Subject: 850 W servo motor with holding brake

Hello,

Our customers, who build machine tools and lifting axes, want an AC servo motor that also holds a vertical axis when power fails. We make electric motors and expect to sell 12,000 of these a year. A longer, stronger version should follow with few new tools.

It runs from our 200 V drive, which gives 8 A continuously and 20 A at peak. We need 850 W at 1,500 rpm, 3,000 rpm at most, and 5.39 N m continuous and 13.8 N m peak torque. The brake must hold at least 12.5 N m, also when worn, and open on 90 V DC with at most 0.2 A. The drive needs 17 bits a turn over a 5 V serial line and must know the rotor's angle at power-up. Slow feeds must run evenly.

The motor fits the standard 130 mm square face: 110 h7 pilot, 6 mm high, and four M8 screws on a 145 mm circle, put in from the motor's side with 16 mm washers. The shaft is 19 h6 over 40 mm, with a 5 mm key and an M5 centre thread; its tip stands 58 mm ahead of the face. It carries 490 N across, 5 mm from the tip, and 98 N along. Gearbox oil reaches the face.

Behind the face we have 220 mm, and 130 mm above the shaft's axis, plugs not counted. Mass is 11 kg at most. Existing cables end in MIL-DTL-5015 size 20 plugs, seven-pole for power and brake, seventeen-pole for signals.

Coolant and chips cover the motor, at up to 40 °C. It must be IP67 except at the shaft opening, with no fan. A workshop must reach brake and encoder without drawing the rotor out of the stator.

Works cost should stay under 190 euros. Our winding machines only turn a coil on a spindle; they cannot reach into slots. Nobody on the line can set encoders by hand.

Regards,
Product management, motors

**Design reasoning**

## What the axis asks

850 W at 1,500 rpm is 5.4 N m. The side load acts 65 mm ahead of the front bearing's centre, and the bearings stand 129 mm apart. The front one therefore carries 490 × 194 / 129 = 737 N and the rear one 247 N. The given 19 mm shaft end is the weakest section: 490 N × 35 mm over 673 mm³ is 25 MPa at its step, which gets a 1 mm radius. The notch doubles it to about 50 MPa; C45 endures some 250 MPa in rotating bending.

## Four choices that set the layout

| Question | Chosen | Alternative, and why it loses |
|---|---|---|
| Housing | Sawn extrusion between two castings | One deep casting: 1° of draft over 97.5 mm takes 1.7 mm a side, and each motor length needs a new die |
| Stator iron | Star of teeth inside a separate yoke | One slotted sheet: our winders cannot reach in, and new machines would burden the cost |
| Brake | Disc between rotor and rear bearing | Behind the bearing: a shorter bearing span, and lining dust beside the encoder |
| Rear bearing seat | Steel liner | Bare aluminium: from 20 to 100 °C a 47 mm seat grows about 0.04 mm more than the bearing |

The cost aim settles the first two.

## Torque from coils wound on a spindle

The stack is 120 mm outside, 78 mm inside and 48 mm long. The rotor is 76.6 mm over its glass band, which leaves a gap of 0.7 mm. Rated torque needs a shear of 2 × 5.39 / (π × 0.0766² × 0.048) = 12 kPa, modest for surface magnets.

Twelve bobbins, each with 36 turns of 1.06 mm wire, go onto the teeth from outside. The warmed yoke then closes round them. Thin bridges join the teeth at the bore and cost about 4% of the torque. I estimate 0.82 N m/A, so 5.39 N m takes 6.6 A and the peak about 17 A. With seal drag and iron loss I allow 7.1 A continuous. The voltage induced at 3,000 rpm is about 150 V, to which the winding's drop adds.

With eight poles and twelve teeth, cogging repeats every 15°. Two magnet rings offset by 7.5° oppose each other's cogging. The second core is the first turned over, so one press tool makes both.

## Holding the stator when it is hot

The housing shrinks on the stack by 0.1 mm. Aluminium outgrows steel by about 11.4 millionths per kelvin, so the grip is gone after 0.1 / (120 × 11.4e-6) = 73 K, at 93 °C. The loosest pair lets go near 46 °C. The stator is therefore potted in its housing. The resin bonds to 8,200 mm² of bore; peak torque shears it by 13.8 / (0.06 × 0.0082) = 28 kPa, where epoxy bonds hold several MPa; heat cycling is to be tested. It also carries heat to the ribs.

## Shaft and bearings

A sealed 6206 in the flange fixes the shaft both ways. A sealed 6204 floats in its liner against a 90 N wave washer. The liner is bored after pressing, with the housing held on its spigot, because pressing closes it unevenly.

## A brake that holds without power

Six springs have a rate of 17.5 N/mm and are squeezed 4.5 mm: 79 N each. Two faces at 43.1 mm with a least friction of 0.35 hold 474 × 2 × 0.0431 × 0.35 = 14.3 N m. With the gap worn to 0.4 mm the springs give 452 N and the brake holds 13.6 N m.

The coil has 3,700 turns and 530 ohm, so it draws 0.17 A cold. At 120 °C and 10% under voltage it keeps 81 / 738 × 3,700 = 406 ampere-turns. I estimate 1,180 N of pull over the new gap. Three ground spacers set that gap and take the armature's torque.

## Encoder without hand setting

A glass disc sits on a stainless 430 hub, which grows nearly as glass does. A bought 17-bit absolute head reads it across 1.65 mm and accepts 1.25 to 2.25 mm. A camera station centres the disc while the shaft turns in its own bearings. Then direct current holds the rotor and the board stores the angle it reads.

## Coolant, oil and leads

O-rings seal both spigots and the intermediate plate; flat gaskets seal the covers. Metal pads stop cover, lid and pedestal gaskets at four fifths of their thickness. Screw holes from outside are blind or lie outside the seals. A 30 × 47 × 7 lip seal faces the gearbox. Its lip runs at up to 4.7 m/s, so the shaft needs 55 HRC there, which isn't in the model yet; leakage is to be tested.

Phase leads rise from a ring board through a 16 × 10 mm slot into a pedestal under the power receptacle. Brake leads pass over flats on armature and fixed plate. Their plug lies under a lid, so the rear end can be parted.

## Pieces and processes

At 12,000 a year, dies and moulds pay.

| Pieces | Material | Process and what it asks |
|---|---|---|
| Stator housing | 6063-T6 | Extruded, bored; constant section |
| Flange, brake housing, plate, cover, pedestal | A380 | Die-cast, machined; draft, even walls |
| Star and yoke sheets, 96 each | M400-50A | Stamped; bonding varnish |
| Bobbins, separators, encoder frame | PBT-GF30 (V0 at the coils) | Moulded; draft, room at the gates |
| Shaft, liner | C45 | Turned; shaft seats ground, seal track to be hardened |
| Rotor cores, brake hub | Sintered steel | Pressed, bored |
| Magnet body | S235 | Turned, milled |
| Armature, fixed plate | S235 | Blanked, ground flat |
| Brake disc, bearing clamp | C45 | Blanked |
| Balance rings | Brass C260 | Blanked, bored |
| Spacers | 11SMnPb30 | Turned, ground in sets |
| Encoder hub | Stainless 430 | Turned in one chucking |
| Lid; gaskets | DC01; NBR | Stamped; die-cut |
| Brake springs; circuit boards | Spring steel; FR4 | Coiled; etched |
| Grommet; nameplate | Silicone; PET | Moulded; die-cut |

Magnets, bearings, seals, receptacles, code disc, head and screws are bought.

## Assembly, and back again

1. Drop the stator into the housing at 160 °C, pot it, then wire and close the pedestal.
2. Build the rotor with flange and both bearings, and guide it in.
3. Slide on the rear end with its finished brake, turning the shaft until the splines mesh. Tighten four M6 × 140 bolts; each has 11.6 mm of thread in the flange.
4. Join the brake plug. Fit wave washer, plate, encoder and covers, then the oil seal.

For service the encoder hub is jacked off, the plate removed, the brake unplugged and the four M6 bolts drawn. The rear end then slides away: the 47 mm bearing passes through the disc's splines, which leave about 48.8 mm.

## Check against the brief

| Target | Verdict |
|---|---|
| 5.39 and 13.8 N m within 8 and 20 A; 3,000 rpm | To be tested; estimates 7.1 A, 17 A, 150 V induced; the voltage under load must be worked out |
| Continuous 850 W at 40 °C, no fan | To be tested; about 85 W of copper loss at 7.1 A; the winding's temperature is still to be calculated |
| Even slow running | To be tested |
| Brake 12.5 N m | Not shown for weak springs: 14.3 new, 13.6 worn at the lining's least friction; each spring must keep 70 N when worn, a limit the model lacks |
| Brake opens on 90 V, 0.2 A | Current met, 0.17 A; pull to be tested, also at 0.4 mm |
| 17 bits, angle at power-up | Met, by the head's rating; 5 V and RS-485 are wired, the drive's protocol must still be asked for |
| No hand setting | Met for the pole angle; the disc needs a camera station that centres it unaided |
| Face, shaft end, plugs | Sizes met: pilot 110 × 6, four 9 mm holes on 145, shaft 19 × 40 with 5 mm key and M5, tip at 58 mm; h7 and h6 limits must be added, and the cables' pin assignment asked |
| 490 N and 98 N | Met; about 50 MPa at the notched step, and with thrust and preload 0.83 kN on a front bearing rated for about 19 kN |
| 220 mm behind, 130 mm above | Met: 199 and 116.4 mm |
| 11 kg | Met: 9.6 kg |
| IP67 except shaft | To be tested |
| Brake and encoder access | Met; once the encoder hub has been off, the pole angle must be stored again and the disc's centring checked; if it has shifted within the hub's 0.02 mm play, a new hub and disc must be fitted and centred under the camera |
| Longer version | Met in part: profile, castings, brake and encoder stay; bobbins, separators, cores, magnets, shaft and bolts change |
| 190 euros | Not costed, which is due before release; served by the extrusion, spindle winding and one core tool |

Trade-offs I accept: a potted stator is replaced with its housing. The main bolts also hold the front flange, so brake service is bench work, with the flange clamped to the stator housing. The liner costs a boring and washing step. The spigots may set the rotor off centre by up to 0.035 mm; if slow feeds suffer, they need a closer fit.

design.py (build123d, millimetres) builds the pieces and their assembly, and ends with product, the parts list, where each made piece names the folder of its shop programs. Its other words: bodies: what moves as one, the first standing still; joins: how the copies of a body hold; joints: a tree, each at 0 in the pose drawn; after: joints that move first; stops: copies that meet at the end of a range; springs: their two ends; order: each copy with the way it comes from, and how far; show: about six seconds of the product at work; stands: false if it is held, hung or bolted down; mounted: what a wall, door or bench holds; along: threaded on before the wire is fixed; window: a spring in windows of both bodies; in_place: wound, tied or threaded where it sits; carries: the load of its use; yearly: how many are made in a year; spec: the ratings, loads, sizes and flows of such a product; drives: what moves each axis; tools: tool points with their payload; harnesses: wires and cables with their ends, holds and runs, cut to length; tolerances: datums, sizes and fits that matter, by piece. Part 1 of 3:

FILE: design.py
"""AC servo motor, 130 mm flange, 850 W, 1500 rpm, with holding brake and optical encoder.

Pieces that lie on the shaft are built about their own Z, which points to the shaft's tip, with Y up.
A name that ends in _AT is a station along the shaft, measured from the mounting face.
"""

from functools import cache
from math import asin, cos, degrees, radians, sin, sqrt, tan

from build123d import *


# ---- Shop sizes
STOCK, LAND_STOCK = 0.5, 0.7  # left on a casting where it is machined, and on a gasket land with stops
DRAFT, CORE_DRAFT = 1, 2
LEAD_IN = 0.5
CHEEK_ROOT, BORE_MOUTH = 0.6, 1.5  # inside and outside radius where a bobbin's barrel meets its cheeks
GATE_FLAT = 0.6  # a moulding's rim is set back so far at the gate, whose vestige stands 0.5 at most
SLIP, SPIGOT_PLAY, PRESS, SHRINK, BEARING_GRIP, PIN_GRIP, RUBBER_GRIP = 0.04, 0.1, 0.04, 0.1, 0.01, 0.02, 0.2  # on the diameter
PITCH = {3: 0.5, 4: 0.7, 5: 0.8, 6: 1}
CLEARANCE = {3: 3.4, 4: 4.5, 5: 5.5, 6: 6.6}
SUNK = 0.2  # a countersunk head lies this far under the face
CORD, GROOVE_W, GROOVE_DEEP = 1.5, 2, 1.15  # O-rings
THIN_GASKET, THICK_GASKET, SQUEEZED = 0.5, 1, 0.8  # 50 Shore A, laid in dry
STOP_D, STOP_HOLE, LOW_STOP, HIGH_STOP = 5, 5.4, THIN_GASKET * SQUEEZED, THICK_GASKET * SQUEEZED  # pads round the screws stand through the gaskets, so metal meets metal
BOARD_T = 1.6
BEARING_EDGE, BALL = 0.6, 0.3  # a ball is this share of a bearing's outside less its bore

# ---- Outline that flange, housing and brake foot share
FRAME = 130
AXIS_Z = HALF = FRAME / 2
SIDE_HALF, RECESS, EDGE_R = 39, (50.3, 40.3), 1  # the recess clears the 16 mm washer of an M8 screw
SIDES = (0, 90, 180, 270)
TOP = 90
BOLT_R, BOLT_ANGLE, BOLT_L = 66.5, -30, 140
DOWEL_R, DOWEL_ANGLE, DOWEL_D, DOWEL_L, DOWEL_IN, DOWEL_SLIP, DOWEL_HOLE = 64, -35.5, 3, 8, 5, 3.2, 3.5
SPIGOT_L, GROOVE_FROM, FRONT_SPIGOT_D = 5.5, 1.5, 119
REGISTER_PLAY, SPIGOT_LIMITS = 0.02, [-0.015, 0.02]  # the two spigots that centre the rotor in the stator are h7 in H7 bores

# ---- Front flange: 110 h7 pilot and four M8 holes on 145, the standard 130 mm servo face
PILOT_D, PILOT_H, MOUNT_PCD, MOUNT_HOLE = 110, 6, 145, 9
FLANGE_T, FLANGE_PLATE, FLANGE_CORNER = 13.5, 4.5, 23
EAR_T, EAR_R, EAR_ROOT, EAR_BLEND = 12, 10, 20, 2.5
FLANGE_FLOOR, FLANGE_HUB_R, FLANGE_ROOM_R, FLANGE_RIB = 0, 35.4, 56.3, 3.6
CORED_R, CORED_Y, CORED_WALL, CORED_DEEP = 58.5, (8, 27, 33), 3, 8.5  # pockets in the rim's heavy corners
EAR_POCKET = (11.4, 5, 130)  # radius about the mounting hole, width, angle
DISH_R, DISH_AT = (27, 51), 3  # the pilot's face is sunk between seal and rim
SEAL = (30, 47, 7)
SEAL_DEEP, SEAL_LIP_D, RELIEF_D = 7.3, 43, 55
FRONT_BEARING, FRONT_RING_D, FRONT_BEARING_AT = (30, 62, 16), 40, -20  # 6206
CLAMP_R, CLAMP_T, CLAMP_D, CLAMP_BORE, CLAMP_LOBE, CLAMP_NIP, CLAMP_TAP = 35.5, 3, 72, 55, 5, 0.15, 7  # blind threads, so no oil gets past the seal

# ---- Stator housing
HOUSING_L, TUBE_R, RIB_T, RIB_STEP, RIB_LAST = 97.5, 63, 2, 5, 30
BOLT_WAY = 7  # ISO 273 coarse for M6, as extruded holes stray more than drilled ones
BOLT_FLOOR_R = 71.7  # the groove over a bolt is shallow
RIB_EDGE, LIP_EDGE = 0.5, 0.25  # radii on the ribs, and on the low lip of that groove
FLUTES, FLUTE_R, PROFILE_BORE = 8, 0.45, 117.5
HOUSING_AT = -FLANGE_T - HOUSING_L
SLOT_AT, SLOT_L, SLOT_W = -96, 16, 10  # way for the leads
EARTH_AT, EARTH_Y, EARTH_LUG_T, EARTH_SPOT = -84.5, 11, 0.8, (9, 0.2)  # on a bare spot face: toothed washer, the lead's ring, spring washer
BUSH_WALL, BUSH_LIP, SLOT_BUSH_L = 1, 0.7, 5  # grommet
NAMEPLATE, NAMEPLATE_AT = (37, 27, 0.2), -35.5

# ---- Stator: four coils a phase in series, star; 0.82 N m/A, 150 V at 3000 rpm, 85 W of copper loss at 7.1 A.
# Wound bobbins go on a star of teeth from outside, and the yoke closes round it. The housing's shrink fit centres the stack
# but fades at 93 C, so the stator is potted in its housing. The filled resin grows with heat as aluminium does, locks into the slots
# and is bonded to 8200 mm2 of the bore: peak torque shears it with 0.03 MPa, and it takes the coils' heat to the ribs
TEETH, STATOR_D, STATOR_BORE, SHEET, STACK = 12, 120, 78, 0.5, 48
SHEETS = round(STACK / SHEET)
STACK_AT = -82  # its rear end
TOOTH_W, SHOE_U, YOKE_U, SLOT_R = 9.5, 40, 53, 0.3
BRIDGE_W, BRIDGE_T, STAR_D, STAR_GRIP = 3, 0.5, 108.5, 0.03  # the bridges between the shoes saturate, and cost 4% of the torque
TOOTH_PLAY = 0.15  # a seat in the yoke is so much wider than its tooth, which it grips by the end alone
YOKE_LIMITS = [-0.03, 0.08]  # on the rim, which is 0.03 to 0.18 tight in the housing's H7 bore
GUIDES, GUIDE_D, GUIDE_R = 3, 5, 61
FIRST_TOOTH = 180 / TEETH
BOBBIN_WALL, BOBBIN_CAP, BOBBIN_DRAFT, BOBBIN_PLAY, CHEEK_T = 0.95, 2, 0.5, 0.1, 1.1
BOBBIN_END_PLAY, BOBBIN_CORNER = 0.3, 0.5  # the bore's round corners clear the tooth's square ones
BOBBIN_U = (SHOE_U + BOBBIN_PLAY, YOKE_U - BOBBIN_PLAY)
INNER_CHEEK, OUTER_CHEEK = (10.6, 8), (13.7, 10.5)  # half width, height over the stack; 2.5 of creepage from wire to iron
COIL_U, COIL_HALF, COIL_BEND = (BOBBIN_U[0] + CHEEK_T, BOBBIN_U[1] - CHEEK_T), TOOTH_W / 2 + 2 * BOBBIN_PLAY + BOBBIN_WALL, 2
COIL_LEAD, COIL_WIRE, COIL_TURNS = (46.5, 4), 1.06, 36
COIL_GAP, SEPARATOR, SEPARATOR_PLAY = (2, 3.2), (10.2, 56), 0.05  # a wedge fills the gap between two coils
RESIN_BORE, RESIN_SKIN, EARTH_PLUG = 79, 1, 7.5
STAR_BOARD_D, STAR_BOARD_BORE, COIL_HOLE = 114, 84, 1.3
PHASE_PADS, PHASE_HOLE = (44, 49.5, 55), 1.5
STAR_BOARD_AT = STACK_AT - OUTER_CHEEK[1]

# ---- Rotor: eight poles in two rings, offset against cogging
POLES, SKEW, CORE_R, CORE_RIB = 8, 7.5, 34, (1.6, 1)
MAGNET_T, MAGNET_EDGE, BAND_T = 4, 1.4, 0.3
RING_D, RING_T, RING_BORE = 76, 5, 29.98  # 0.06 tight, 0.04 when hot; the balancing holes differ from rotor to rotor and are left out

# ---- Shaft: 19 h6 end with a 5 x 5 key and an M5 centre thread
TIP_AT, END_D, END_L, END_FILLET, END_TAP = 58, 19, 40, 1, (5, 12)
SEAT_D, COLLAR_D, WAIST_D, HUB_SEAT_D = 30, 38, 29, 25
CORE_SEAT_LIMITS = [0.035 - PRESS, 0.048 - PRESS]  # 30 s6, in the H7 bores of cores and balance rings
BEARING_SEAT_LIMITS = [0.002 - BEARING_GRIP, 0.011 - BEARING_GRIP]  # 30 k5 and 20 k5
COLLAR_AT = STACK_AT + STACK + RING_T
TAIL_SHOULDER_AT, TAIL_AT, TAIL_D, TAIL_PLAY, TAIL_TAP = -150, -164, 10, 0.02, (4, 11)  # the code wheel's seat
END_KEY, ROTOR_KEY, HUB_KEY = (5, 5, 25, 3), (8, 7, 40, 4), (8, 7, 20, 4)  # width, height, length, depth of seat
END_KEY_AT, KEY_GRIP, KEYWAY_R = 40.5, 0.02, 0.25  # the seats are P9, tight on the keys' flanks
FRONT_CLIP, HUB_CLIP = (28.6, 1.5, 5, 3.5), (23.9, 1.2, 4.4, 3)  # DIN 471: groove, thickness, lug, back
CLIP_PLAY = 0.1

# ---- Brake housing
BRAKE_L, FOOT_T, BARREL_R, BARREL_EDGE = 42, 4.7, 59.6, 2.5
BOSS_L, BOSS_FROM, BOSS_EDGE, BOSS_END = 29.3, 26.2, 1.8, 1.3
FIN_ANGLES = (-21, -15, -10, -5, 0, 5, 10, 15.5, 22, 28.5, 35.5)
TOP_FINS, TOP_WEB = (23, 29, 35.5), (25, 58.3)  # a web fills the wedge between the first of them and the channel
FIN_R, FIN_T, FIN_END_R = 64.6, (2.7, 1.5), 4
BRAKE_ROOM_R, END_WALL, END_PAD, END_PAD_R, REAR_HUB_D, REAR_HUB_L = 56.6, 4.5, 6.5, 39, 55, 20
CHANNEL_W, CHANNEL_Y, CHANNEL_FLOOR, CHANNEL_ROOM = 42.6, 66, 59.8, (35, 23)
WINDOW_L, WINDOW_W, WINDOW_DEEP = 32, 14, 5.5
SAVER, SAVER_SPOTS = (8, 3.5, 2), ((17, 62), (13.5, 58))  # pockets in both joint faces thin the lid's bosses
LID, LID_R, LID_SCREWS, LID_TAP = (41.5, 42, 1.5), 3, 32, 7
PLATE_AT = HOUSING_AT - BRAKE_L
LID_AT = HOUSING_AT - BRAKE_L / 2
REAR_BEARING, REAR_RING_D, REAR_BEARING_AT = (20, 47, 14), 28.6, -148  # 6204
WAVE = (39.2, 46.6, 0.6, 2.2)  # bore, outside, sheet, working height
LINER_D, LINER_GRIP, LINER_PLAY = 50, 0.07, 0.01  # a steel liner, tight when hot; the press closes it unevenly, so its bore is sized last, in the housing
LINER_RIM_LIMITS, LINER_BORE_LIMITS = [0, 0.02], [-LINER_PLAY, 0.025 - LINER_PLAY]  # the bore is 47 H7, in which the bearing floats
LINER_AT = REAR_BEARING_AT - WAVE[3]
LINER_L = PLATE_AT + REAR_HUB_L - LINER_AT
FACE_RING_D = 84

# ---- Brake: 6 x 79 N on two faces at 43.1 mm hold 14.3 N m at the lining's least static friction of 0.35, 16.3 at 0.4.
# The coil has 530 ohm cold and takes 11 W hot. At 120 C and 10% under its voltage, its 405 ampere-turns
# pull 1180 N over the new gap and still free one worn to 0.4
BODY_D, BODY_L, BODY_AT = 108, 31, PLATE_AT + END_PAD
COIL_GROOVE, COIL_DEEP, SPOOL_L, SPOOL_WALL, POTTING = (35.5, 46.5), 26, 24.5, 1.1, 1.2
POLE_R, BODY_SCREW_ANGLE, PLATE_SCREW_ANGLE = 31.5, 30, 90
OUTER_POLE_R = (COIL_GROOVE[1] + BODY_D / 2) / 2
BODY_TAP, SPACER_TAP = (5, 11.5), (4, 8)
SPRINGS, SPRING_D, SPRING_WIRE, SPRING_FREE, SPRING_COILS, POCKET_D, POCKET_DEEP = 6, 5.5, 1.1, 20.7, 10, 5.8, 16
LEAD_SLOT_W, LEAD_SLOT_DEEP, LEAD_DEEP, LEAD_HOLE, TONGUE_T = 9, 15, 11, 4.5, 2  # the leads ride in along an open slot in the outer pole, which their plug passes too
COIL_EXIT = BODY_AT + BODY_L - LEAD_DEEP
AIR_GAP, ARMATURE_T, LINING_T, DISC_T, FIXED_T = 0.2, 4.8, 1.5, 2, 3.8
PLATE_BORE, FIXED_D, LEAD_FLAT = 55, 112, 49
DISC_D, LINING_BORE = 92, 80
SPACER_D, SPACER_BORE, SPACER_ANGLE, NOTCH_W = 7, 4.2, 30, 7.3
SPACER_L = AIR_GAP + ARMATURE_T + 2 * LINING_T + DISC_T
ARMATURE_AT = BODY_AT + BODY_L + AIR_GAP
DISC_AT = ARMATURE_AT + ARMATURE_T + LINING_T
FIXED_AT = BODY_AT + BODY_L + SPACER_L
SPLINES, SPLINE_ROOT, SPLINE_TIP, SPLINE_W, SPLINE_PLAY = 16, 24.2, 26.7, (5.8, 4.2), 0.1  # the rear bearing passes through the disc
SPLINE_LEAD, SPLINE_LAND = 0.8, 0.15
HUB_AT, HUB_L = -115, 22

# ---- Intermediate plate and encoder cover
PLATE_T, RIM_R, PAD, PAD_TO, LUG_SCREW = 6, 48, 49, 33.3, (44.3, 28.5)
TOWER_Y, TOWER_W, TOWER_BAND, BAND_TO = 65, 39.4, 42, 61
TOWER_ROOM, TOWER_ROOF, TOWER_HOLE_DEEP = (35.2, 55.6), (24, 60.5), 11  # ribs beside the roof keep the receptacle's threads blind
PAD_FROM = -TOWER_BAND / 2
RECESS_D, RECESS_DEEP, COVER_PILOT_D, COVER_PILOT_H, PLATE_HOLE = 75, 1.5, 80, 2, 17
REAR_AT = -199
COVER_AT = PLATE_AT - PLATE_T - LOW_STOP
COVER_L, COVER_FLANGE, COVER_R, COVER_ROOM_R, COVER_WALL, COVER_BLEND = COVER_AT - REAR_AT, 5.6, 42.3, 39.5, 3, 3.8
COVER_FIN_STEP, COVER_FIN_END, TALL_FIN, LOW_FIN = 10, 1.8, (48.7, 47.5), (46.8, 45.3)  # tips at the flange and at the back

# ---- Encoder: absolute over a turn, read in reflection. The head works from 1.25 to 2.25 off the disc and 0.5 off its track.
# The lengths from the front bearing stray by 0.3 at most, and heat and end play open the gap by 0.2
ENCODER_AT = PLATE_AT - PLATE_T + RECESS_DEEP
ENCODER_R = RECESS_D / 2 - 0.15
ENCODER_H, ENCODER_WALL, ENCODER_BORE, POST_R, POST_D, POST_ANGLE = 14.2, 2, 28, 30.5, 7.4, 30
PEG_D, PEG_H, PEG_POST_D, PEG_ANGLES, PEG_PLAY = 2, 2.5, 4, (210, 330), 0.05
HEAD_Y, HEAD_W, HEAD_H, HEAD_GAP, HEAD_PEGS = (15, 29.5), 18, 3, 1.65, ((-6.5, 17.5), (6.5, 17.5))
HEAD_PINS, HEAD_PIN_STEP, HEAD_PIN_Y, HEAD_PIN_HOLE = 8, 2, 27, 0.8
ENCODER_BOARD_D, ENCODER_BOARD_BORE, SOCKET_Y = 72, 10, -18
ENCODER_BOARD_AT = ENCODER_AT - ENCODER_H
CODE_HUB_L, CODE_HUB_D, CODE_HUB_WEB, CODE_FLANGE, JACK_THREAD = 19, 16, 4, (26, 2), 6
CODE_HUB_AT = TAIL_SHOULDER_AT - CODE_HUB_L
CODE_DISC_D, CODE_DISC_T, CODE_DISC_AT = 46, 1, ENCODER_BOARD_AT + HEAD_H + HEAD_GAP
CODE_LAND_D, GLUE_LINE, CENTRING = 20, 0.1, 0.2  # the disc lies on a land, with elastic glue round it and room to be centred

# ---- Receptacles: MIL-DTL-5015 box mount, shell size 20, thread 1 1/4-18 UNEF
POWER_AT, SIGNAL_AT = -79, -177
BASE, BASE_T, BASE_R, BASE_SCREWS, BASE_HOLE, BASE_TAP = 38, 3, 4, 29.4, 3.2, 6.6
SHELL_D, SHELL_ROOT_D, SHELL_BORE, SHELL_H, SHELL_PITCH, SHELL_TURNS = 31.75, 30.2, 28.4, 19.2, 25.4 / 18, 11
BACK_D, BACK_L, BACK_HOLE, INSERT_Z, CUP_L = 28.6, 6, 30, 4, 4
POWER_PIN, SIGNAL_PIN = (2.4, 18.5), (1.6, 16)  # diameter, height of the tip
POWER_RING, SIGNAL_RINGS = 7.1, (9.6, 4.3)

# ---- Power pedestal, built upright under its receptacle: rear, front, width
PEDESTAL_H, PEDESTAL_DRAFT, DUCT_H, LEDGE_H = 28, 1.5, 26.5, 5.4
PEDESTAL_TOWER, PEDESTAL_STEP, PEDESTAL_DUCT, PEDESTAL_FOOT = (-17.8, 20.4, 40.4), (-20.2, 0, 36.4), (-28.7, 0, 16.8), (-29.2, 20.4, 40.4)
PEDESTAL_ROOM, DUCT_ROOM, DUCT_ROOF, FLOOR_FROM, FLOOR_T = (33, 22.6), (-26, -10, 11.6), 2.2, 6, 3
LEDGE_SCREW, FLOOR_SCREW = (-23.7, 13), (11, 6.5)
LEDGE_TAP, LEDGE_DRILL = 4.6, 5.4
PEDESTAL_Z = AXIS_Z + HALF + LOW_STOP
POWER_Z = PEDESTAL_Z + PEDESTAL_H + THICK_GASKET * SQUEEZED
SIGNAL_Z = AXIS_Z + TOWER_Y + THICK_GASKET * SQUEEZED
LID_Z = AXIS_Z + CHANNEL_Y + HIGH_STOP

LOW = (Align.CENTER, Align.CENTER, Align.MIN)
HIGH = (Align.CENTER, Align.CENTER, Align.MAX)


def turned(point, angle):
    c, s = cos(radians(angle)), sin(radians(angle))
    return (point[0] * c - point[1] * s, point[0] * s + point[1] * c)


def polar(r, angle):
    return turned((r, 0), angle)


def ring_of(r, count, first=0):
    return [polar(r, first + k * 360 / count) for k in range(count)]


def square_of(pitch, x=0, y=0):
    return [(x + i * pitch / 2, y + j * pitch / 2) for i, j in ((-1, -1), (1, -1), (1, 1), (-1, 1))]


def pair_of(point):
    return [(point[0], -point[1]), point]


def lean(length, angle=DRAFT):
    return length * tan(radians(angle))


BOLTS = ring_of(BOLT_R, 4, BOLT_ANGLE)
DOWEL = polar(DOWEL_R, DOWEL_ANGLE)
MOUNT_HOLES = ring_of(MOUNT_PCD / 2, 4, 45)
CLAMP_SCREWS = ring_of(CLAMP_R, 4, 45)
BODY_SCREWS = ring_of(POLE_R, 3, BODY_SCREW_ANGLE)
PLATE_SCREWS = ring_of(POLE_R, 3, PLATE_SCREW_ANGLE)
SPRING_SEATS = ring_of(OUTER_POLE_R, SPRINGS)
SPACERS = ring_of(OUTER_POLE_R, 3, SPACER_ANGLE)
LUG_SCREWS = [turned(LUG_SCREW, side) for side in SIDES]
POSTS = ring_of(POST_R, 3, POST_ANGLE)
PEGS = [polar(POST_R, angle) for angle in PEG_ANGLES]
FOOT_SCREWS = pair_of(LEDGE_SCREW) + pair_of(FLOOR_SCREW)
TOOTH_ANGLES = [FIRST_TOOTH + k * 360 / TEETH for k in range(TEETH)]
HEAD_PIN_ROW = [((k - (HEAD_PINS - 1) / 2) * HEAD_PIN_STEP, HEAD_PIN_Y) for k in range(HEAD_PINS)]
POWER_PINS = {name: polar(POWER_RING, 60 - 60 * k) for k, name in enumerate("ABCDEF")} | {"G": (0, 0)}
SIGNAL_PINS = {name: polar(SIGNAL_RINGS[0], 75 - 30 * k) for k, name in enumerate("ABCDEFGHJKLM")}
SIGNAL_PINS |= {name: polar(SIGNAL_RINGS[1], 90 - 72 * k) for k, name in enumerate("NPRST")}


# ---------------------------------------------------------------- sketches and holes that pieces share


def half_section(points, radius=0, rounded=()):
    """A closed outline of (radius, z) to revolve; the corners listed by number are rounded."""
    with BuildSketch(Plane.XZ) as section:
        Polygon(*points, align=None)
        if rounded:
            fillet([section.vertices().sort_by_distance((*points[k], 0))[0] for k in rounded], radius)
    return section.sketch


def tapped_hole(d, depth, way=-1):
    """A blind thread from z = 0, drilled three pitches deeper."""
    core, drilled = (d - PITCH[d]) / 2, depth + 3 * PITCH[d]
    steps = [(0, 0), (d / 2, 0), (d / 2, depth), (core, depth), (core, drilled), (0, drilled + lean(core, 20))]
    with BuildPart() as hole:
        revolve(half_section([(r, way * z) for r, z in steps]), Axis.Z)
    return hole.part


def sunk_hole(d, depth, way=-1):
    """A clearance hole from z = 0 with the countersink of ISO 10642."""
    mouth, r = 1.12 * d + SUNK, CLEARANCE[d] / 2
    with BuildPart() as hole:
        revolve(half_section([(0, 0), (mouth, 0), (r, way * (mouth - r)), (r, way * depth), (0, way * depth)]), Axis.Z)
    return hole.part


def frame_outline(z=0):
    """The square with its four corner recesses."""
    quarter = [(HALF, -SIDE_HALF), (HALF, SIDE_HALF), RECESS, RECESS[::-1]]
    with BuildSketch(Plane.XY.offset(z)) as outline:
        Polygon(*[turned(p, side) for side in SIDES for p in quarter], align=None)
        fillet(outline.vertices(), EDGE_R)
    return outline.sketch


def cover_outline(z=0):
    """The round rim with four screw pads and the tower's band."""
    with BuildSketch(Plane.XY.offset(z)) as outline:
        Circle(RIM_R)
        with PolarLocations(0, 4), Locations((PAD / 2, (PAD_FROM + PAD_TO) / 2)):
            Rectangle(PAD, PAD_TO - PAD_FROM)
        Rectangle(TOWER_BAND, TOWER_Y, align=(Align.CENTER, Align.MIN))
        fillet(outline.vertices().filter_by(lambda v: v.Y < TOWER_Y - 1), 2)
    return outline.sketch


def cover_room(z=0):
    with BuildSketch(Plane.XY.offset(z)) as room:
        Circle(COVER_ROOM_R)
        for size in (TOWER_ROOM, TOWER_ROOF):
            Rectangle(*size, align=(Align.CENTER, Align.MIN))
        fillet(room.vertices().filter_by(lambda v: v.Y > 1), 1.5)
    return room.sketch


def cross_room(size, plane=Plane.XY):
    """A square room that leaves a screw boss in each corner."""
    with BuildSketch(plane) as room:
        Rectangle(*size)
        Rectangle(*size, rotation=90)
        fillet(room.vertices(), 2)
    return room.sketch


def oblong(rear, front, width, z=0, radius=1.5):
    with BuildSketch(Plane.XY.offset(z)) as outline:
        with Locations(((rear + front) / 2, 0)):
            RectangleRounded(front - rear, width, radius)
    return outline.sketch


def spigot_line(d, face, way):
    """From the joint face over the O-ring groove to the spigot's chamfered end, as (radius, z)."""
    r, floor, far = (d - REGISTER_PLAY) / 2, d / 2 - GROOVE_DEEP, GROOVE_FROM + GROOVE_W
    steps = [(FRAME, 0), (r, 0), (r, GROOVE_FROM), (floor, GROOVE_FROM), (floor, far), (r, far), (r, SPIGOT_L - LEAD_IN), (r - 2 * LEAD_IN, SPIGOT_L + LEAD_IN), (FRAME, SPIGOT_L + LEAD_IN)]
    return [(x, face + way * z) for x, z in steps]


def spline_points(play=0):
    root, tip = (SPLINE_ROOT + play, SPLINE_W[0] / 2 + play), (SPLINE_TIP + play, SPLINE_W[1] / 2 + play)
    tooth = [(root[0], -root[1]), (tip[0], -tip[1]), tip, root]
    return [turned(p, k * 360 / SPLINES) for k in range(SPLINES) for p in tooth]


def keyed_bore(d, key, stock):
    """A hub's bore with the keyway of DIN 6885."""
    with BuildSketch() as bore:
        Circle(d / 2 - stock)
        RectangleRounded(d / 2 + key[1] - key[3] + 0.3, key[0] + SLIP, KEYWAY_R, align=(Align.MIN, Align.CENTER))
    return bore.sketch


def make_ring(bore, outside, length):
    with BuildPart() as ring:
        with BuildSketch():
            Circle(outside / 2)
            Circle(bore / 2, mode=Mode.SUBTRACT)
        extrude(amount=length)
    return ring.part


# ---------------------------------------------------------------- housings


def flange_pockets():
    """Two in each side of the mounting face, one short of the bolt, and one at the root of each ear"""
    start, short, long = CORED_Y
    with BuildSketch() as pair:
        for near, far in ((start, long), (-short, -start)):
            Polygon((sqrt(CORED_R**2 - near**2), near), (HALF - CORED_WALL, near), (HALF - CORED_WALL, far), (sqrt(CORED_R**2 - far**2), far), align=None)
        fillet(pair.vertices(), 1.6)
        with BuildLine(mode=Mode.PRIVATE):
            round_bolt = CenterArc(MOUNT_HOLES[0], EAR_POCKET[0], 225 - EAR_POCKET[2] / 2, EAR_POCKET[2])
        SlotArc(round_bolt, EAR_POCKET[1])
    with BuildPart() as pockets:
        with BuildSketch(Plane.XY.offset(STOCK)), PolarLocations(0, 4):
            add(pair.sketch)
        extrude(amount=-CORED_DEEP - STOCK, taper=2 * CORE_DRAFT)
    return pockets.part


@cache
def flange_casting():
    back, hub_end, face = -FLANGE_T - SPIGOT_L, FRONT_BEARING_AT - STOCK, PILOT_H + STOCK
    shoulder, seal_floor = FRONT_BEARING_AT + FRONT_BEARING[2] - STOCK, PILOT_H - SEAL_DEEP + STOCK
    with BuildPart() as casting:
        with BuildSketch(Plane.XY.offset(STOCK)):
            RectangleRounded(FRAME, FRAME, FLANGE_CORNER)
        extrude(amount=-FLANGE_PLATE - STOCK, taper=DRAFT)
        extrude(frame_outline(STOCK), amount=-FLANGE_T - 2 * STOCK, taper=DRAFT)
        for side in SIDES:  # ears under the mounting bolts
            with BuildSketch(Plane.XY.offset(-1).rotated((0, 0, side + 45))) as ear:
                nose = MOUNT_PCD / 2 + EAR_R * 1.5
                Polygon((TUBE_R - 2, -EAR_ROOT - 4), (nose, 0), (TUBE_R - 2, EAR_ROOT + 4), align=None)
                fillet(ear.vertices().sort_by(Axis.X)[-1], EAR_R + 1)
            extrude(amount=1 - EAR_T, taper=DRAFT)
        roots = casting.edges().filter_by(lambda e: e.is_interior and abs(e.center().Z + (FLANGE_PLATE + EAR_T) / 2) < 0.5)
        fillet(roots, EAR_BLEND)
        Cone(PILOT_D / 2 + STOCK + 0.2, PILOT_D / 2 + STOCK, face, align=LOW)
        with Locations((0, 0, back)):
            Cone(FRONT_SPIGOT_D / 2 + STOCK, FRONT_SPIGOT_D / 2 + STOCK + 0.2, SPIGOT_L, align=LOW)
        # the room between bearing hub and rim, with its ribs and screw bosses
        step_r, step_z = PILOT_D / 2 - 3.5, -4
        with Locations((0, 0, hub_end)):
            Cylinder(FLANGE_HUB_R + 1, back - hub_end, align=LOW)
        room = [(FLANGE_HUB_R, hub_end), (FLANGE_ROOM_R, hub_end), (FLANGE_ROOM_R - 0.6, step_z), (step_r, step_z), (step_r - 0.3, FLANGE_FLOOR), (FLANGE_HUB_R + 0.8, FLANGE_FLOOR)]
        revolve(half_section(room, 1.5, (2, 3, 4, 5)), Axis.Z, mode=Mode.SUBTRACT)
        with Locations((0, 0, hub_end)), Locations(*CLAMP_SCREWS):
            Cone(3.7, 4.2, FLANGE_FLOOR - hub_end, align=LOW)
        for angle in range(0, 180, 45):
            with BuildSketch(Plane.XY.offset(FLANGE_FLOOR)):
                Rectangle(2 * FLANGE_ROOM_R + 2, FLANGE_RIB, rotation=angle + 22.5)
            extrude(amount=-FLANGE_T, taper=CORE_DRAFT)
        dish = [(DISH_R[0], face), (DISH_R[0] + 1, DISH_AT), (DISH_R[1] - 1, DISH_AT), (DISH_R[1], face)]
        revolve(half_section(dish, 1.5, (1, 2)), Axis.Z, mode=Mode.SUBTRACT)
        seat, seal, lip = FRONT_BEARING[1] / 2 - STOCK, SEAL[1] / 2 - STOCK, SEAL_LIP_D / 2 - STOCK
        relief = [(RELIEF_D / 2 - STOCK, shoulder), (RELIEF_D / 2 - 2 * STOCK, shoulder + 1), (lip, shoulder + 1)]
        bore = [(0, hub_end), (seat + 0.2, hub_end), (seat - 0.3, shoulder), *relief, (lip - 0.2, seal_floor), (seal - 0.2, seal_floor), (seal + 0.1, face), (0, face)]
        revolve(half_section(bore), Axis.Z, mode=Mode.SUBTRACT)
        with Locations((0, 0, -EAR_T)), Locations(*MOUNT_HOLES):
            Cone(MOUNT_HOLE / 2 - 0.3, MOUNT_HOLE / 2 - 0.8, EAR_T + STOCK, align=LOW, mode=Mode.SUBTRACT)
        with Locations((0, 0, -FLANGE_T - STOCK)), Locations(*BOLTS):
            Cone(2.2, 1.6, FLANGE_T + 2 * STOCK, align=LOW, mode=Mode.SUBTRACT)
        add(flange_pockets(), mode=Mode.SUBTRACT)
    return casting.part


def flange_bore():
    """Bearing seat, relief, lip and seal seat from the rear, as (radius, z)"""
    seat, seal, hub_end = FRONT_BEARING[1] / 2, SEAL[1] / 2, FRONT_BEARING_AT + CLAMP_NIP
    shoulder, seal_floor = FRONT_BEARING_AT + FRONT_BEARING[2], PILOT_H - SEAL_DEEP
    return [
        (seat + LEAD_IN, hub_end), (seat, hub_end + LEAD_IN), (seat, shoulder), (RELIEF_D / 2, shoulder), (RELIEF_D / 2, shoulder + 1),
        (SEAL_LIP_D / 2, shoulder + 1), (SEAL_LIP_D / 2, seal_floor), (seal, seal_floor), (seal, PILOT_H - 1), (seal + 0.35, PILOT_H),
    ]


def make_front_flange():
    bore, pilot = flange_bore(), PILOT_D / 2 - 0.01
    hub_end, clear = bore[0][1], CLAMP_R + 2 * CLAMP_LOBE
    with BuildPart() as flange:
        add(flange_casting())
        front = [(pilot - LEAD_IN, PILOT_H), (pilot, PILOT_H - LEAD_IN), (pilot, 0), (FRAME, 0), (FRAME, PILOT_H + 2), (0, PILOT_H + 2)]
        revolve(half_section([(0, hub_end - 2), (clear, hub_end - 2), (clear, hub_end), *bore, *front]), Axis.Z, mode=Mode.SUBTRACT)
        revolve(half_section(spigot_line(FRONT_SPIGOT_D, -FLANGE_T, -1)), Axis.Z, mode=Mode.SUBTRACT)
        with Locations(*MOUNT_HOLES):
            Hole(MOUNT_HOLE / 2)
        with Locations(*BOLTS):
            Hole(6 / 2)
        with Locations((0, 0, hub_end)), Locations(*CLAMP_SCREWS):
            add(tapped_hole(3, CLAMP_TAP, 1), mode=Mode.SUBTRACT)
        with Locations((*DOWEL, -FLANGE_T)):
            Cylinder(DOWEL_SLIP / 2, DOWEL_HOLE, align=LOW, mode=Mode.SUBTRACT)
    return flange.part


@cache
def housing_section():
    """The extruded profile: radial ribs, a flat top, fluted corner recesses and four bolt ways."""
    corner = [Vector(HALF, SIDE_HALF), Vector(RECESS), Vector(RECESS[::-1]), Vector(SIDE_HALF, HALF)]
    with BuildSketch() as grooves:
        for side in SIDES:
            for rib in range(-RIB_LAST, RIB_LAST, RIB_STEP):
                if side == TOP and abs(rib + RIB_STEP / 2) < RIB_LAST - 2 * RIB_STEP:
                    continue
                floor, a, b = BOLT_FLOOR_R if rib == BOLT_ANGLE else TUBE_R, side + rib, side + rib + RIB_STEP
                Polygon(turned((floor, RIB_T / 2), a), turned((FRAME, RIB_T / 2), a), turned((FRAME, -RIB_T / 2), b), turned((floor, -RIB_T / 2), b), align=None)
    with BuildSketch() as section:
        add(frame_outline())
        plain = section.vertices()
        add(grooves.sketch, mode=Mode.SUBTRACT)
        sharp = section.vertices().filter_by(lambda v: min((v.center() - p.center()).length for p in plain) > 0.01 and abs(v.center().length - BOLT_FLOOR_R) > 0.1)
        lips = [sharp.sort_by_distance((*polar(BOLT_FLOOR_R, side + BOLT_ANGLE + RIB_STEP / 2), 0))[0] for side in SIDES]
        fillet([v for v in sharp if v not in lips], RIB_EDGE)
        fillet([section.vertices().sort_by_distance(v)[0] for v in lips], LIP_EDGE)
        with PolarLocations(0, 4), Locations(*[a + (b - a) * ((k + 1) / (FLUTES + 1)) for a, b in zip(corner, corner[1:]) for k in range(FLUTES)]):
            Circle(FLUTE_R, mode=Mode.SUBTRACT)
        with Locations(*BOLTS):
            Circle(BOLT_WAY / 2, mode=Mode.SUBTRACT)
        Circle(PROFILE_BORE / 2, mode=Mode.SUBTRACT)
    return section.sketch


def housing_bore():
    """From the rear: the stator's seat, its shoulder and the front register, as (radius, z)"""
    rear, front, shoulder = STATOR_D / 2, FRONT_SPIGOT_D / 2, STACK_AT + STACK - HOUSING_AT
    return [(rear + 0.4, 0), (rear, 1), (rear, shoulder), (front, shoulder), (front, HOUSING_L - 1), (front + 0.4, HOUSING_L)]


def pedestal_screws(spot):
    """Station and side of a pair of the screws that hold the pedestal."""
    return [(POWER_AT + x, y) for x, y in pair_of(spot)]


def make_stator_housing():
    top = Plane((0, HALF, -HOUSING_AT), x_dir=(0, 0, 1), z_dir=(0, 1, 0))
    pin = (DOWEL_D - PIN_GRIP) / 2
    with BuildPart() as housing:
        extrude(housing_section(), amount=HOUSING_L)
        revolve(half_section([(0, 0), *housing_bore(), (0, HOUSING_L)]), Axis.Z, mode=Mode.SUBTRACT)
        with BuildSketch(top):
            with Locations((SLOT_AT, 0)):
                SlotOverall(SLOT_L, SLOT_W)
            with Locations(*pedestal_screws(FLOOR_SCREW)):
                Circle(3 / 2)
            with Locations((EARTH_AT, EARTH_Y)):
                Circle(4 / 2)
        extrude(amount=-10, mode=Mode.SUBTRACT)
        with Locations(top), Locations(*pedestal_screws(LEDGE_SCREW)):  # blind, as their heads lie in the wet
            Cylinder(3 / 2, LEDGE_TAP, align=HIGH, mode=Mode.SUBTRACT)
            Cylinder((3 - PITCH[3]) / 2, LEDGE_DRILL, align=HIGH, mode=Mode.SUBTRACT)
        with Locations(top), Locations((EARTH_AT, EARTH_Y)):
            Cylinder(EARTH_SPOT[0] / 2, EARTH_SPOT[1], align=HIGH, mode=Mode.SUBTRACT)
        with Locations((*DOWEL, 0), Location((*DOWEL, HOUSING_L), (180, 0, 0))):
            Cylinder(pin, DOWEL_IN + 1, align=LOW, mode=Mode.SUBTRACT)
            with Locations((0, 0, DOWEL_IN + 1)):
                Cone(pin, 0, lean(pin, 31), align=LOW, mode=Mode.SUBTRACT)
    return housing.part


def brake_fin():
    start, end = 1 - FOOT_T, 0.3 - BRAKE_L
    with BuildPart() as fin:
        side = [(BRAKE_ROOM_R, start), (FIN_R, start), (FIN_R - lean(start - end), end), (BRAKE_ROOM_R, end)]
        extrude(half_section(side, FIN_END_R, (2,)), amount=FIN_T[0], both=True)
        with BuildSketch(Plane.YZ):
            Polygon((-FIN_T[0] / 2, start), (-FIN_T[1] / 2, end - 1), (FIN_T[1] / 2, end - 1), (FIN_T[0] / 2, start), align=None)
        extrude(amount=FRAME, mode=Mode.INTERSECT)
        fillet(fin.edges().filter_by(lambda e: abs(e.center().Y) > 0.5 and e.center().X > BRAKE_ROOM_R + 0.1 and e.center().Z < start - 1), 0.55)
    return fin.part


def bolt_boss():
    inner, wall = RECESS[1], SIDE_HALF + (RECESS[1] - SIDE_HALF) * (HALF - RECESS[1]) / (HALF - RECESS[0])
    with BuildPart() as boss:
        with BuildSketch(Plane.XY.offset(STOCK)):
            Polygon((HALF, -BOSS_FROM), (inner, -BOSS_FROM), (inner, 3 - wall), (HALF, -SIDE_HALF), align=None)
        extrude(amount=-BOSS_L - STOCK, taper=DRAFT)
        fillet(boss.edges().filter_by(lambda e: 1 - BOSS_L < e.center().Z < 0 and e.center().X > inner + 1), BOSS_EDGE)
        fillet(boss.edges().group_by(Axis.Z)[0].filter_by(lambda e: e.center().X > inner + 1), BOSS_END)
    return boss.part


def channel_plane(y):
    return Plane((0, y, -BRAKE_L / 2), x_dir=(0, 0, 1), z_dir=(0, 1, 0))


def channel_core():
    """The room for the brake's plug under the lid, formed by a slide"""
    top = CHANNEL_Y + 2.5
    with BuildPart() as core:
        extrude(cross_room(CHANNEL_ROOM, channel_plane(top)), amount=CHANNEL_FLOOR - top, taper=2 * CORE_DRAFT)
    return core.part


def brake_room():
    """What the core forms inside the barrel, round the bearing hub"""
    floor, pad, hub_end = END_WALL - BRAKE_L, END_PAD + STOCK - BRAKE_L, REAR_HUB_L + STOCK - BRAKE_L
    hub, seat, register = REAR_HUB_D / 2 + STOCK, LINER_D / 2 - STOCK, REAR_BEARING[1] / 2 - STOCK
    shoulder, back = LINER_AT - HOUSING_AT + STOCK, -BRAKE_L - STOCK
    room = [
        (0, SPIGOT_L), (BRAKE_ROOM_R, SPIGOT_L), (BRAKE_ROOM_R - 1.2, floor), (END_PAD_R + 2, floor), (END_PAD_R, pad),
        (hub + 0.2, pad), (hub - 0.2, hub_end), (seat + 0.2, hub_end), (seat - 0.3, shoulder), (register, shoulder), (register - 0.2, back), (0, back),
    ]
    with BuildPart() as core:
        revolve(half_section(room, 1.5, (2, 3)), Axis.Z)
    return core.part


def metal_savers():
    with BuildPart() as pockets:
        for (x, y), z, way in zip(SAVER_SPOTS, (STOCK, -BRAKE_L - STOCK), (-1, 1)):
            with BuildSketch(Plane.XY.offset(z)), Locations((x, y), (-x, y)):
                SlotOverall(*SAVER[:2])
            extrude(amount=way * (SAVER[2] + STOCK), taper=3 * CORE_DRAFT)
    return pockets.part


@cache
def brake_casting():
    length = BRAKE_L + 2 * STOCK
    with BuildPart() as casting:
        extrude(frame_outline(STOCK), amount=-FOOT_T - STOCK, taper=DRAFT)
        with PolarLocations(0, 4):
            add(bolt_boss())
        spigot = STATOR_D / 2 + STOCK
        barrel = [(0, SPIGOT_L), (spigot, SPIGOT_L), (spigot + 0.2, STOCK), (BARREL_R, STOCK), (BARREL_R - lean(length), STOCK - length), (0, STOCK - length)]
        revolve(half_section(barrel, BARREL_EDGE, (4,)), Axis.Z)
        with BuildPart() as channel:
            with BuildSketch(Plane.XY.offset(STOCK)):
                Rectangle(CHANNEL_W, CHANNEL_Y + HIGH_STOP + 0.2 + lean(length), align=(Align.CENTER, Align.MIN))
            extrude(amount=-length, taper=DRAFT)
            fillet(channel.edges().group_by(Axis.Z)[0].filter_by(Axis.Y), BOSS_EDGE)
        with BuildSketch():
            Rectangle(*TOP_WEB, align=(Align.MAX, Align.MIN))
        extrude(amount=FIN_END_R - BRAKE_L, taper=DRAFT)
        with Locations(*[Rot(0, 0, side + a) for side in SIDES for a in (TOP_FINS if side == TOP else FIN_ANGLES)]):
            add(brake_fin())
        add(brake_room(), mode=Mode.SUBTRACT)
        add(channel_core(), mode=Mode.SUBTRACT)
        add(metal_savers(), mode=Mode.SUBTRACT)
        with Locations((0, 0, -BOSS_L)), Locations(*BOLTS):
            Cone(2.3, 3.15, BOSS_L + STOCK, align=LOW, mode=Mode.SUBTRACT)
    return casting.part


def rear_seat():
    """From the inside: the liner's seat, its shoulder and the register for the plate, as (radius, z)"""
    seat, register, hub_end, shoulder = LINER_D / 2, REAR_BEARING[1] / 2, REAR_HUB_L - BRAKE_L, LINER_AT - HOUSING_AT
    return [(seat + LEAD_IN, hub_end), (seat, hub_end - LEAD_IN), (seat, shoulder), (register, shoulder), (register, LEAD_IN - BRAKE_L), (register + LEAD_IN, -BRAKE_L)]


def liner_lines():
    """Outside and bore from the mouth, as (radius, z)"""
    rim, bore = (LINER_D + LINER_GRIP) / 2, (REAR_BEARING[1] + LINER_PLAY) / 2
    return [(rim, LINER_L), (rim, 2 * LEAD_IN), (rim - 0.3, 0)], [(bore + 0.8, LINER_L), (bore, LINER_L - 1.4), (bore, 0)]


def make_bearing_liner():
    outside, bore = liner_lines()
    with BuildPart() as liner:
        revolve(half_section(outside + bore[::-1]), Axis.Z)
    return liner.part


def make_brake_housing():
    hub, hub_end, pad = REAR_HUB_D / 2 - 0.05, REAR_HUB_L - BRAKE_L, END_PAD - BRAKE_L
    with BuildPart() as housing:
        add(brake_casting())
        revolve(half_section(spigot_line(STATOR_D, 0, 1)), Axis.Z, mode=Mode.SUBTRACT)
        inside = [(0, hub_end + 2), (END_PAD_R + 2, hub_end + 2), (END_PAD_R + 2, pad), (hub, pad), (hub, hub_end)]
        revolve(half_section([*inside, *rear_seat(), (FRAME, -BRAKE_L), (FRAME, -BRAKE_L - 2), (0, -BRAKE_L - 2)]), Axis.Z, mode=Mode.SUBTRACT)
        with Locations(channel_plane(CHANNEL_Y)):
            Box(FRAME, FRAME, 5, align=LOW, mode=Mode.SUBTRACT)
        with Locations(channel_plane(CHANNEL_Y + HIGH_STOP)), Locations(*square_of(LID_SCREWS)):
            Cylinder(STOP_D / 2, HIGH_STOP, align=HIGH)
            add(tapped_hole(3, LID_TAP), mode=Mode.SUBTRACT)
        with BuildSketch(channel_plane(CHANNEL_FLOOR)):  # window to the brake's leads
            SlotOverall(WINDOW_L, WINDOW_W)
        extrude(amount=-WINDOW_DEEP, mode=Mode.SUBTRACT)
        with Locations(*BOLTS):
            Hole(CLEARANCE[6] / 2)
        with Locations(*PLATE_SCREWS):
            Hole(4 / 2)
        with Locations((0, 0, -BRAKE_L)):
            add(make_ring(FACE_RING_D + CORD - GROOVE_W, FACE_RING_D + CORD + GROOVE_W, GROOVE_DEEP), mode=Mode.SUBTRACT)
            with Locations(*BODY_SCREWS):
                add(sunk_hole(5, END_PAD + 1, 1), mode=Mode.SUBTRACT)
        with Locations(DOWEL):
            Cylinder(DOWEL_SLIP / 2, DOWEL_HOLE, align=HIGH, mode=Mode.SUBTRACT)
    return housing.part


NOSE_L = REAR_BEARING_AT - WAVE[3] - PLATE_AT  # the plate's spigot, which seats the wave washer


@cache
def plate_casting():
    nose, pilot, recess, hole = REAR_BEARING[1] / 2 + STOCK, COVER_PILOT_D / 2 + STOCK, RECESS_D / 2 - STOCK, PLATE_HOLE / 2 - STOCK
    back, floor = -PLATE_T - COVER_PILOT_H - STOCK, RECESS_DEEP - PLATE_T - STOCK
    with BuildPart() as casting:
        extrude(cover_outline(STOCK), amount=-PLATE_T - 2 * STOCK, taper=DRAFT)
        Cone(nose + 0.2, nose, NOSE_L + STOCK, align=LOW)
        with Locations((0, 0, back)):
            Cone(pilot, pilot + 0.2, COVER_PILOT_H + STOCK, align=LOW)
        well = WAVE[0] / 2 - 0.5
        bore = [(0, NOSE_L + STOCK), (well, NOSE_L + STOCK), (well - 0.5, -1), (hole, -1), (hole - 0.2, floor), (recess - 0.2, floor), (recess, back), (0, back)]
        revolve(half_section(bore, 1, (2,)), Axis.Z, mode=Mode.SUBTRACT)
    return casting.part


def plate_front():
    """From the spigot's end back to the joint face, as (radius, z)"""
    nose = (REAR_BEARING[1] - SPIGOT_PLAY) / 2
    return [(nose - 0.3, NOSE_L), (nose, NOSE_L - 0.3), (nose, 0)]


def plate_back():
    """From the centre hole over the encoder's recess and the cover's pilot, as (radius, z)"""
    pilot, top, floor = COVER_PILOT_D / 2 - 0.05, -PLATE_T - COVER_PILOT_H, RECESS_DEEP - PLATE_T
    return [(PLATE_HOLE / 2, floor), (RECESS_D / 2, floor), (RECESS_D / 2, top + LEAD_IN), (RECESS_D / 2 + LEAD_IN, top), (pilot - LEAD_IN, top), (pilot, top + LEAD_IN), (pilot, -PLATE_T)]


def make_intermediate_plate():
    with BuildPart() as plate:
        add(plate_casting())
        revolve(half_section([(PLATE_HOLE / 2, NOSE_L), *plate_front(), (FRAME, 0), (FRAME, -PLATE_T), *plate_back()[::-1]]), Axis.Z, mode=Mode.INTERSECT)
        with Locations(*LUG_SCREWS, *POSTS):
            Hole(3 / 2)
        with Locations((0, 0, RECESS_DEEP - PLATE_T)), Locations(*PLATE_SCREWS):
            add(sunk_hole(4, PLATE_T, 1), mode=Mode.SUBTRACT)
    return plate.part


def cover_fin(tips):
    """A radial fin that thins and sinks toward the back."""
    with BuildPart() as fin:
        for z, tip, root_t, tip_t in ((-COVER_FLANGE, tips[0], 4.4, 2.3), (-COVER_L, tips[1], 3.2, 1.3)):
            with BuildSketch(Plane.XY.offset(z)) as section:
                Polygon((COVER_ROOM_R + 1, -root_t / 2), (tip, -tip_t / 2), (tip, tip_t / 2), (COVER_ROOM_R + 1, root_t / 2), align=None)
                fillet(section.vertices().group_by(Axis.X)[-1], 0.6)
        loft(ruled=True)
        side = [(0, -COVER_FLANGE), (tips[0] + 0.1, -COVER_FLANGE), (tips[1] + 0.1, -COVER_L), (0, -COVER_L)]
        extrude(half_section(side, COVER_FIN_END, (2,)), amount=COVER_WALL, both=True, mode=Mode.INTERSECT)
    return fin.part


def cover_core():
    with BuildPart() as core:
        extrude(cover_room(LAND_STOCK), amount=COVER_WALL - COVER_L - LAND_STOCK, taper=1.6)
    return core.part


@cache
def cover_casting():
    length = COVER_L + LAND_STOCK
    with BuildPart() as casting:
        with BuildSketch(Plane.XY.offset(LAND_STOCK)):  # the band ends short of the tower's top
            add(cover_outline())
            Rectangle(FRAME, 2 * BAND_TO, mode=Mode.INTERSECT)
        extrude(amount=-COVER_FLANGE - LAND_STOCK, taper=DRAFT)
        barrel = [(0, 0), (COVER_R + COVER_BLEND, 0), (COVER_R + COVER_BLEND, -COVER_FLANGE), (COVER_R, -COVER_FLANGE - COVER_BLEND), (COVER_R - lean(length), -COVER_L), (0, -COVER_L)]
        revolve(half_section(barrel, 3, (3,)), Axis.Z)
        with BuildSketch(Plane.XY.offset(LAND_STOCK)):
            Rectangle(TOWER_W, TOWER_Y + 0.3 + lean(length), align=(Align.CENTER, Align.MIN))
        extrude(amount=-length, taper=DRAFT)
        for step in range(-2, 3):  # tall fins, whose tips end in the plane of a pad
            angle = step * COVER_FIN_STEP
            with Locations(*[Rot(0, 0, side + angle) for side in SIDES if side != TOP]):
                add(cover_fin([tip / cos(radians(angle)) - 0.2 * abs(step) for tip in TALL_FIN]))
        corners = [side + step * COVER_FIN_STEP for side in SIDES for step in range(3, 7)]
        with Locations(*[Rot(0, 0, a) for a in corners if abs(a - TOP) > 3 * COVER_FIN_STEP]):
            add(cover_fin(LOW_FIN))
        add(cover_core(), mode=Mode.SUBTRACT)
    return casting.part

def make_encoder_cover():
    top = Plane((0, TOWER_Y, SIGNAL_AT - COVER_AT), x_dir=(0, 0, 1), z_dir=(0, 1, 0))
    with BuildPart() as cover:
        add(cover_casting())
        split(bisect_by=Plane.XY, keep=Keep.BOTTOM)
        Cylinder(COVER_PILOT_D / 2, COVER_PILOT_H, align=HIGH, mode=Mode.SUBTRACT)
        with Locations(top):
            Box(FRAME, FRAME, 5, align=LOW, mode=Mode.SUBTRACT)
            Hole(BACK_HOLE / 2, TOWER_HOLE_DEEP)
            with Locations(*square_of(BASE_SCREWS)):
                add(tapped_hole(3, BASE_TAP), mode=Mode.SUBTRACT)
        with Locations(*LUG_SCREWS):
            Cylinder(STOP_D / 2, LOW_STOP, align=LOW)
            Hole(CLEARANCE[3] / 2)
    return cover.part


def pedestal_room():
    """The well under the receptacle, open to the housing behind a floor for two screws"""
    top = PEDESTAL_H + STOCK
    with BuildPart() as room:
        extrude(cross_room(PEDESTAL_ROOM, Plane.XY.offset(top)), amount=-top - LAND_STOCK, taper=CORE_DRAFT)
        extrude(oblong(FLOOR_FROM, FRAME, FRAME, -LAND_STOCK), amount=FLOOR_T + LAND_STOCK, taper=2 * CORE_DRAFT, mode=Mode.SUBTRACT)
    return room.part


def duct_room():
    with BuildPart() as room:
        extrude(oblong(*DUCT_ROOM, -LAND_STOCK, 2.5), amount=DUCT_H - DUCT_ROOF + LAND_STOCK, taper=CORE_DRAFT)
        fillet(room.edges().group_by(Axis.Z)[-1], 1)
    return room.part


@cache
def pedestal_casting():
    with BuildPart() as casting:
        extrude(oblong(*PEDESTAL_FOOT, -LAND_STOCK), amount=LEDGE_H + LAND_STOCK, taper=PEDESTAL_DRAFT)
        for outline in (PEDESTAL_TOWER, PEDESTAL_STEP):
            extrude(oblong(*outline, -LAND_STOCK), amount=LAND_STOCK + PEDESTAL_H + STOCK, taper=PEDESTAL_DRAFT)
        with BuildPart() as duct:
            extrude(oblong(*PEDESTAL_DUCT, -LAND_STOCK), amount=DUCT_H + LAND_STOCK, taper=PEDESTAL_DRAFT)
            fillet(duct.faces().sort_by(Axis.Z)[-1].edges(), 0.6)
        add(pedestal_room(), mode=Mode.SUBTRACT)
        add(duct_room(), mode=Mode.SUBTRACT)
    return casting.part


def make_power_pedestal():
    with BuildPart() as pedestal:
        add(pedestal_casting())
        Box(FRAME, FRAME, PEDESTAL_H, align=LOW, mode=Mode.INTERSECT)
        with Locations(*FOOT_SCREWS):  # the stops are bare and earth the pedestal on the housing
            Cylinder(STOP_D / 2, LOW_STOP, align=HIGH)
            Hole(CLEARANCE[3] / 2)
        with Locations((0, 0, PEDESTAL_H)), Locations(*square_of(BASE_SCREWS)):
            add(tapped_hole(3, BASE_TAP), mode=Mode.SUBTRACT)
    return pedestal.part


def make_channel_lid():
    with BuildPart() as lid:
        with BuildSketch():
            RectangleRounded(*LID[:2], LID_R)
            with Locations(*square_of(LID_SCREWS)):
                Circle(CLEARANCE[3] / 2, mode=Mode.SUBTRACT)
        extrude(amount=LID[2])
    return lid.part


def make_nameplate():
    with BuildPart() as plate:
        with BuildSketch():
            RectangleRounded(*NAMEPLATE[:2], 1)
        extrude(amount=NAMEPLATE[2])
    return plate.part


def make_lid_gasket():
    with BuildPart() as gasket:
        with BuildSketch():
            RectangleRounded(*LID[:2], LID_R)
            add(cross_room(CHANNEL_ROOM), mode=Mode.SUBTRACT)
            with Locations(*square_of(LID_SCREWS)):
                Circle(STOP_HOLE / 2, mode=Mode.SUBTRACT)
        extrude(amount=THICK_GASKET)
    return gasket.part


def make_cover_gasket():
    with BuildPart() as gasket:
        with BuildSketch():
            add(cover_outline())
            add(cover_room(), mode=Mode.SUBTRACT)
            Circle(COVER_PILOT_D / 2 + 0.3, mode=Mode.SUBTRACT)
            with Locations(*LUG_SCREWS):
                Circle(STOP_HOLE / 2, mode=Mode.SUBTRACT)
        extrude(amount=THIN_GASKET)
    return gasket.part


def make_pedestal_gasket():
    with BuildPart() as gasket:
        with BuildSketch():
            add(oblong(*PEDESTAL_FOOT))
            add(oblong(1 - PEDESTAL_ROOM[0] / 2, FLOOR_FROM, PEDESTAL_ROOM[0] - 2), mode=Mode.SUBTRACT)
            add(oblong(*DUCT_ROOM), mode=Mode.SUBTRACT)
            with Locations(*FOOT_SCREWS):
                Circle(STOP_HOLE / 2, mode=Mode.SUBTRACT)
        extrude(amount=THIN_GASKET)
    return gasket.part


# ---------------------------------------------------------------- stator


def star_outline():
    """Twelve parallel teeth with their shoes, joined at the bore by thin bridges."""
    neck = (SHOE_U - BRIDGE_W / 2 * sin(radians(FIRST_TOOTH))) / cos(radians(FIRST_TOOTH))
    bridge = [turned((u, -BRIDGE_W / 2), FIRST_TOOTH) for u in (neck, STATOR_BORE / 2 + BRIDGE_T)]
    half = [(STATOR_D / 2, TOOTH_W / 2), (SHOE_U, TOOTH_W / 2), *bridge]
    return [turned(p, a) for a in TOOTH_ANGLES for p in [(u, -v) for u, v in half[::-1]] + half]


def yoke_bore():
    """Twelve flats, each with a seat for a tooth's end."""
    with BuildSketch() as bore:
        with PolarLocations(YOKE_U, TEETH, FIRST_TOOTH):
            Rectangle(TOOTH_W, TOOTH_W + TOOTH_PLAY)
        Circle(STAR_D / 2, mode=Mode.INTERSECT)
        RegularPolygon(YOKE_U, TEETH, major_radius=False)
        fillet(bore.vertices(), SLOT_R)
    return bore.sketch


def make_lamination():
    with BuildPart() as sheet:
        with BuildSketch() as star:
            Polygon(*star_outline(), align=None)
            Circle((STAR_D + STAR_GRIP) / 2, mode=Mode.INTERSECT)
            fillet(star.vertices(), SLOT_R)
            Circle(STATOR_BORE / 2, mode=Mode.SUBTRACT)
        extrude(amount=SHEET)
    return sheet.part


def make_yoke_lamination():
    with BuildPart() as sheet:
        with BuildSketch():
            Circle((STATOR_D + SHRINK) / 2)
            add(yoke_bore(), mode=Mode.SUBTRACT)
            with PolarLocations(GUIDE_R, GUIDES, FIRST_TOOTH):  # rods in these notches clock the stack as it is baked and housed
                Circle(GUIDE_D / 2, mode=Mode.SUBTRACT)
        extrude(amount=SHEET)
    return sheet.part


def tooth_room():
    """The bobbin's bore, which widens toward the yoke."""
    length = BOBBIN_U[1] - BOBBIN_U[0]
    grow = lean(length, BOBBIN_DRAFT)
    with BuildPart() as room:
        with BuildSketch(Plane.YZ.offset(BOBBIN_U[1])):
            RectangleRounded(TOOTH_W + 2 * (BOBBIN_PLAY + grow), STACK + 2 * (BOBBIN_END_PLAY + grow), BOBBIN_CORNER + grow)
        extrude(amount=-length, taper=BOBBIN_DRAFT)
    return room.part


def bobbin_blank(draft):
    """Barrel and cheeks; the cheeks thin toward their sides."""
    with BuildPart() as blank:
        with BuildSketch(Plane.YZ.offset(BOBBIN_U[0])):
            RectangleRounded(2 * COIL_HALF, STACK + 2 * BOBBIN_CAP, COIL_BEND)
        extrude(amount=BOBBIN_U[1] - BOBBIN_U[0])
        for back, face, way, (half, high) in zip(BOBBIN_U, COIL_U, (1, -1), (INNER_CHEEK, OUTER_CHEEK)):
            edge, side = face - way * lean(half, draft), way * half
            with BuildSketch():
                Polygon((back, -side), (edge, -side), (face, 0), (edge, side), (back, side), align=None)
            extrude(amount=STACK / 2 + high, both=True)
    return blank.part


def bore_mouths(part):
    """The edges at both ends of the bore of a piece that sits on a tooth."""
    ends = part.faces().filter_by(Axis.X).sort_by(Axis.X)
    return [edge for face in (ends[0], ends[-1]) for edge in face.inner_wires()[0].edges()]


def make_bobbin():
    """One piece all round the tooth, so no iron lies bare under the wire."""
    with BuildPart() as bobbin:
        add(bobbin_blank(BOBBIN_DRAFT))
        fillet(bobbin.edges().filter_by(lambda e: e.is_interior and abs(e.tangent_at().X) < 0.5), CHEEK_ROOT)
        add(tooth_room(), mode=Mode.SUBTRACT)
        fillet(bore_mouths(bobbin.part), BORE_MOUTH)
    return bobbin.part


def coil_blank():
    """The winding of one tooth with its two ends; the turns are drawn as one solid"""
    long = STACK / 2 + BOBBIN_CAP
    with BuildPart() as coil:
        for u, gap in zip(COIL_U, COIL_GAP):
            build = lean(u, FIRST_TOOTH) - gap / 2 / cos(radians(FIRST_TOOTH)) - COIL_HALF
            with BuildSketch(Plane.YZ.offset(u)):
                RectangleRounded(2 * (COIL_HALF + build), 2 * (long + build), COIL_BEND + build)
        loft(ruled=True)
        with BuildSketch(Plane.YZ):
            RectangleRounded(2 * COIL_HALF, 2 * long, COIL_BEND)
        extrude(amount=STATOR_D, mode=Mode.SUBTRACT)
        with Locations((0, 0, -long - 1)), Locations(*pair_of(COIL_LEAD)):
            Cylinder(COIL_WIRE / 2, OUTER_CHEEK[1] - BOBBIN_CAP + BOARD_T, align=HIGH)
    return coil.part


def make_coil():
    with BuildPart() as coil:
        add(coil_blank())
        fillet(bore_mouths(coil.part), CHEEK_ROOT)
    return coil.part


def make_phase_separator():
    """A wedge between two coils, thicker toward the yoke."""
    half, (thin, thick) = SEPARATOR[0] / 2, ((gap - SEPARATOR_PLAY) / 2 for gap in COIL_GAP)
    with BuildPart() as strip:
        with BuildSketch(Plane.XZ) as section:
            Polygon((-half, -thin), (half, -thick), (half, thick), (-half, thin), align=None)
            fillet(section.vertices(), 0.6)
        extrude(amount=SEPARATOR[1] / 2, both=True)
        chamfer(strip.faces().filter_by(Axis.Y).edges(), 0.4)
    return strip.part
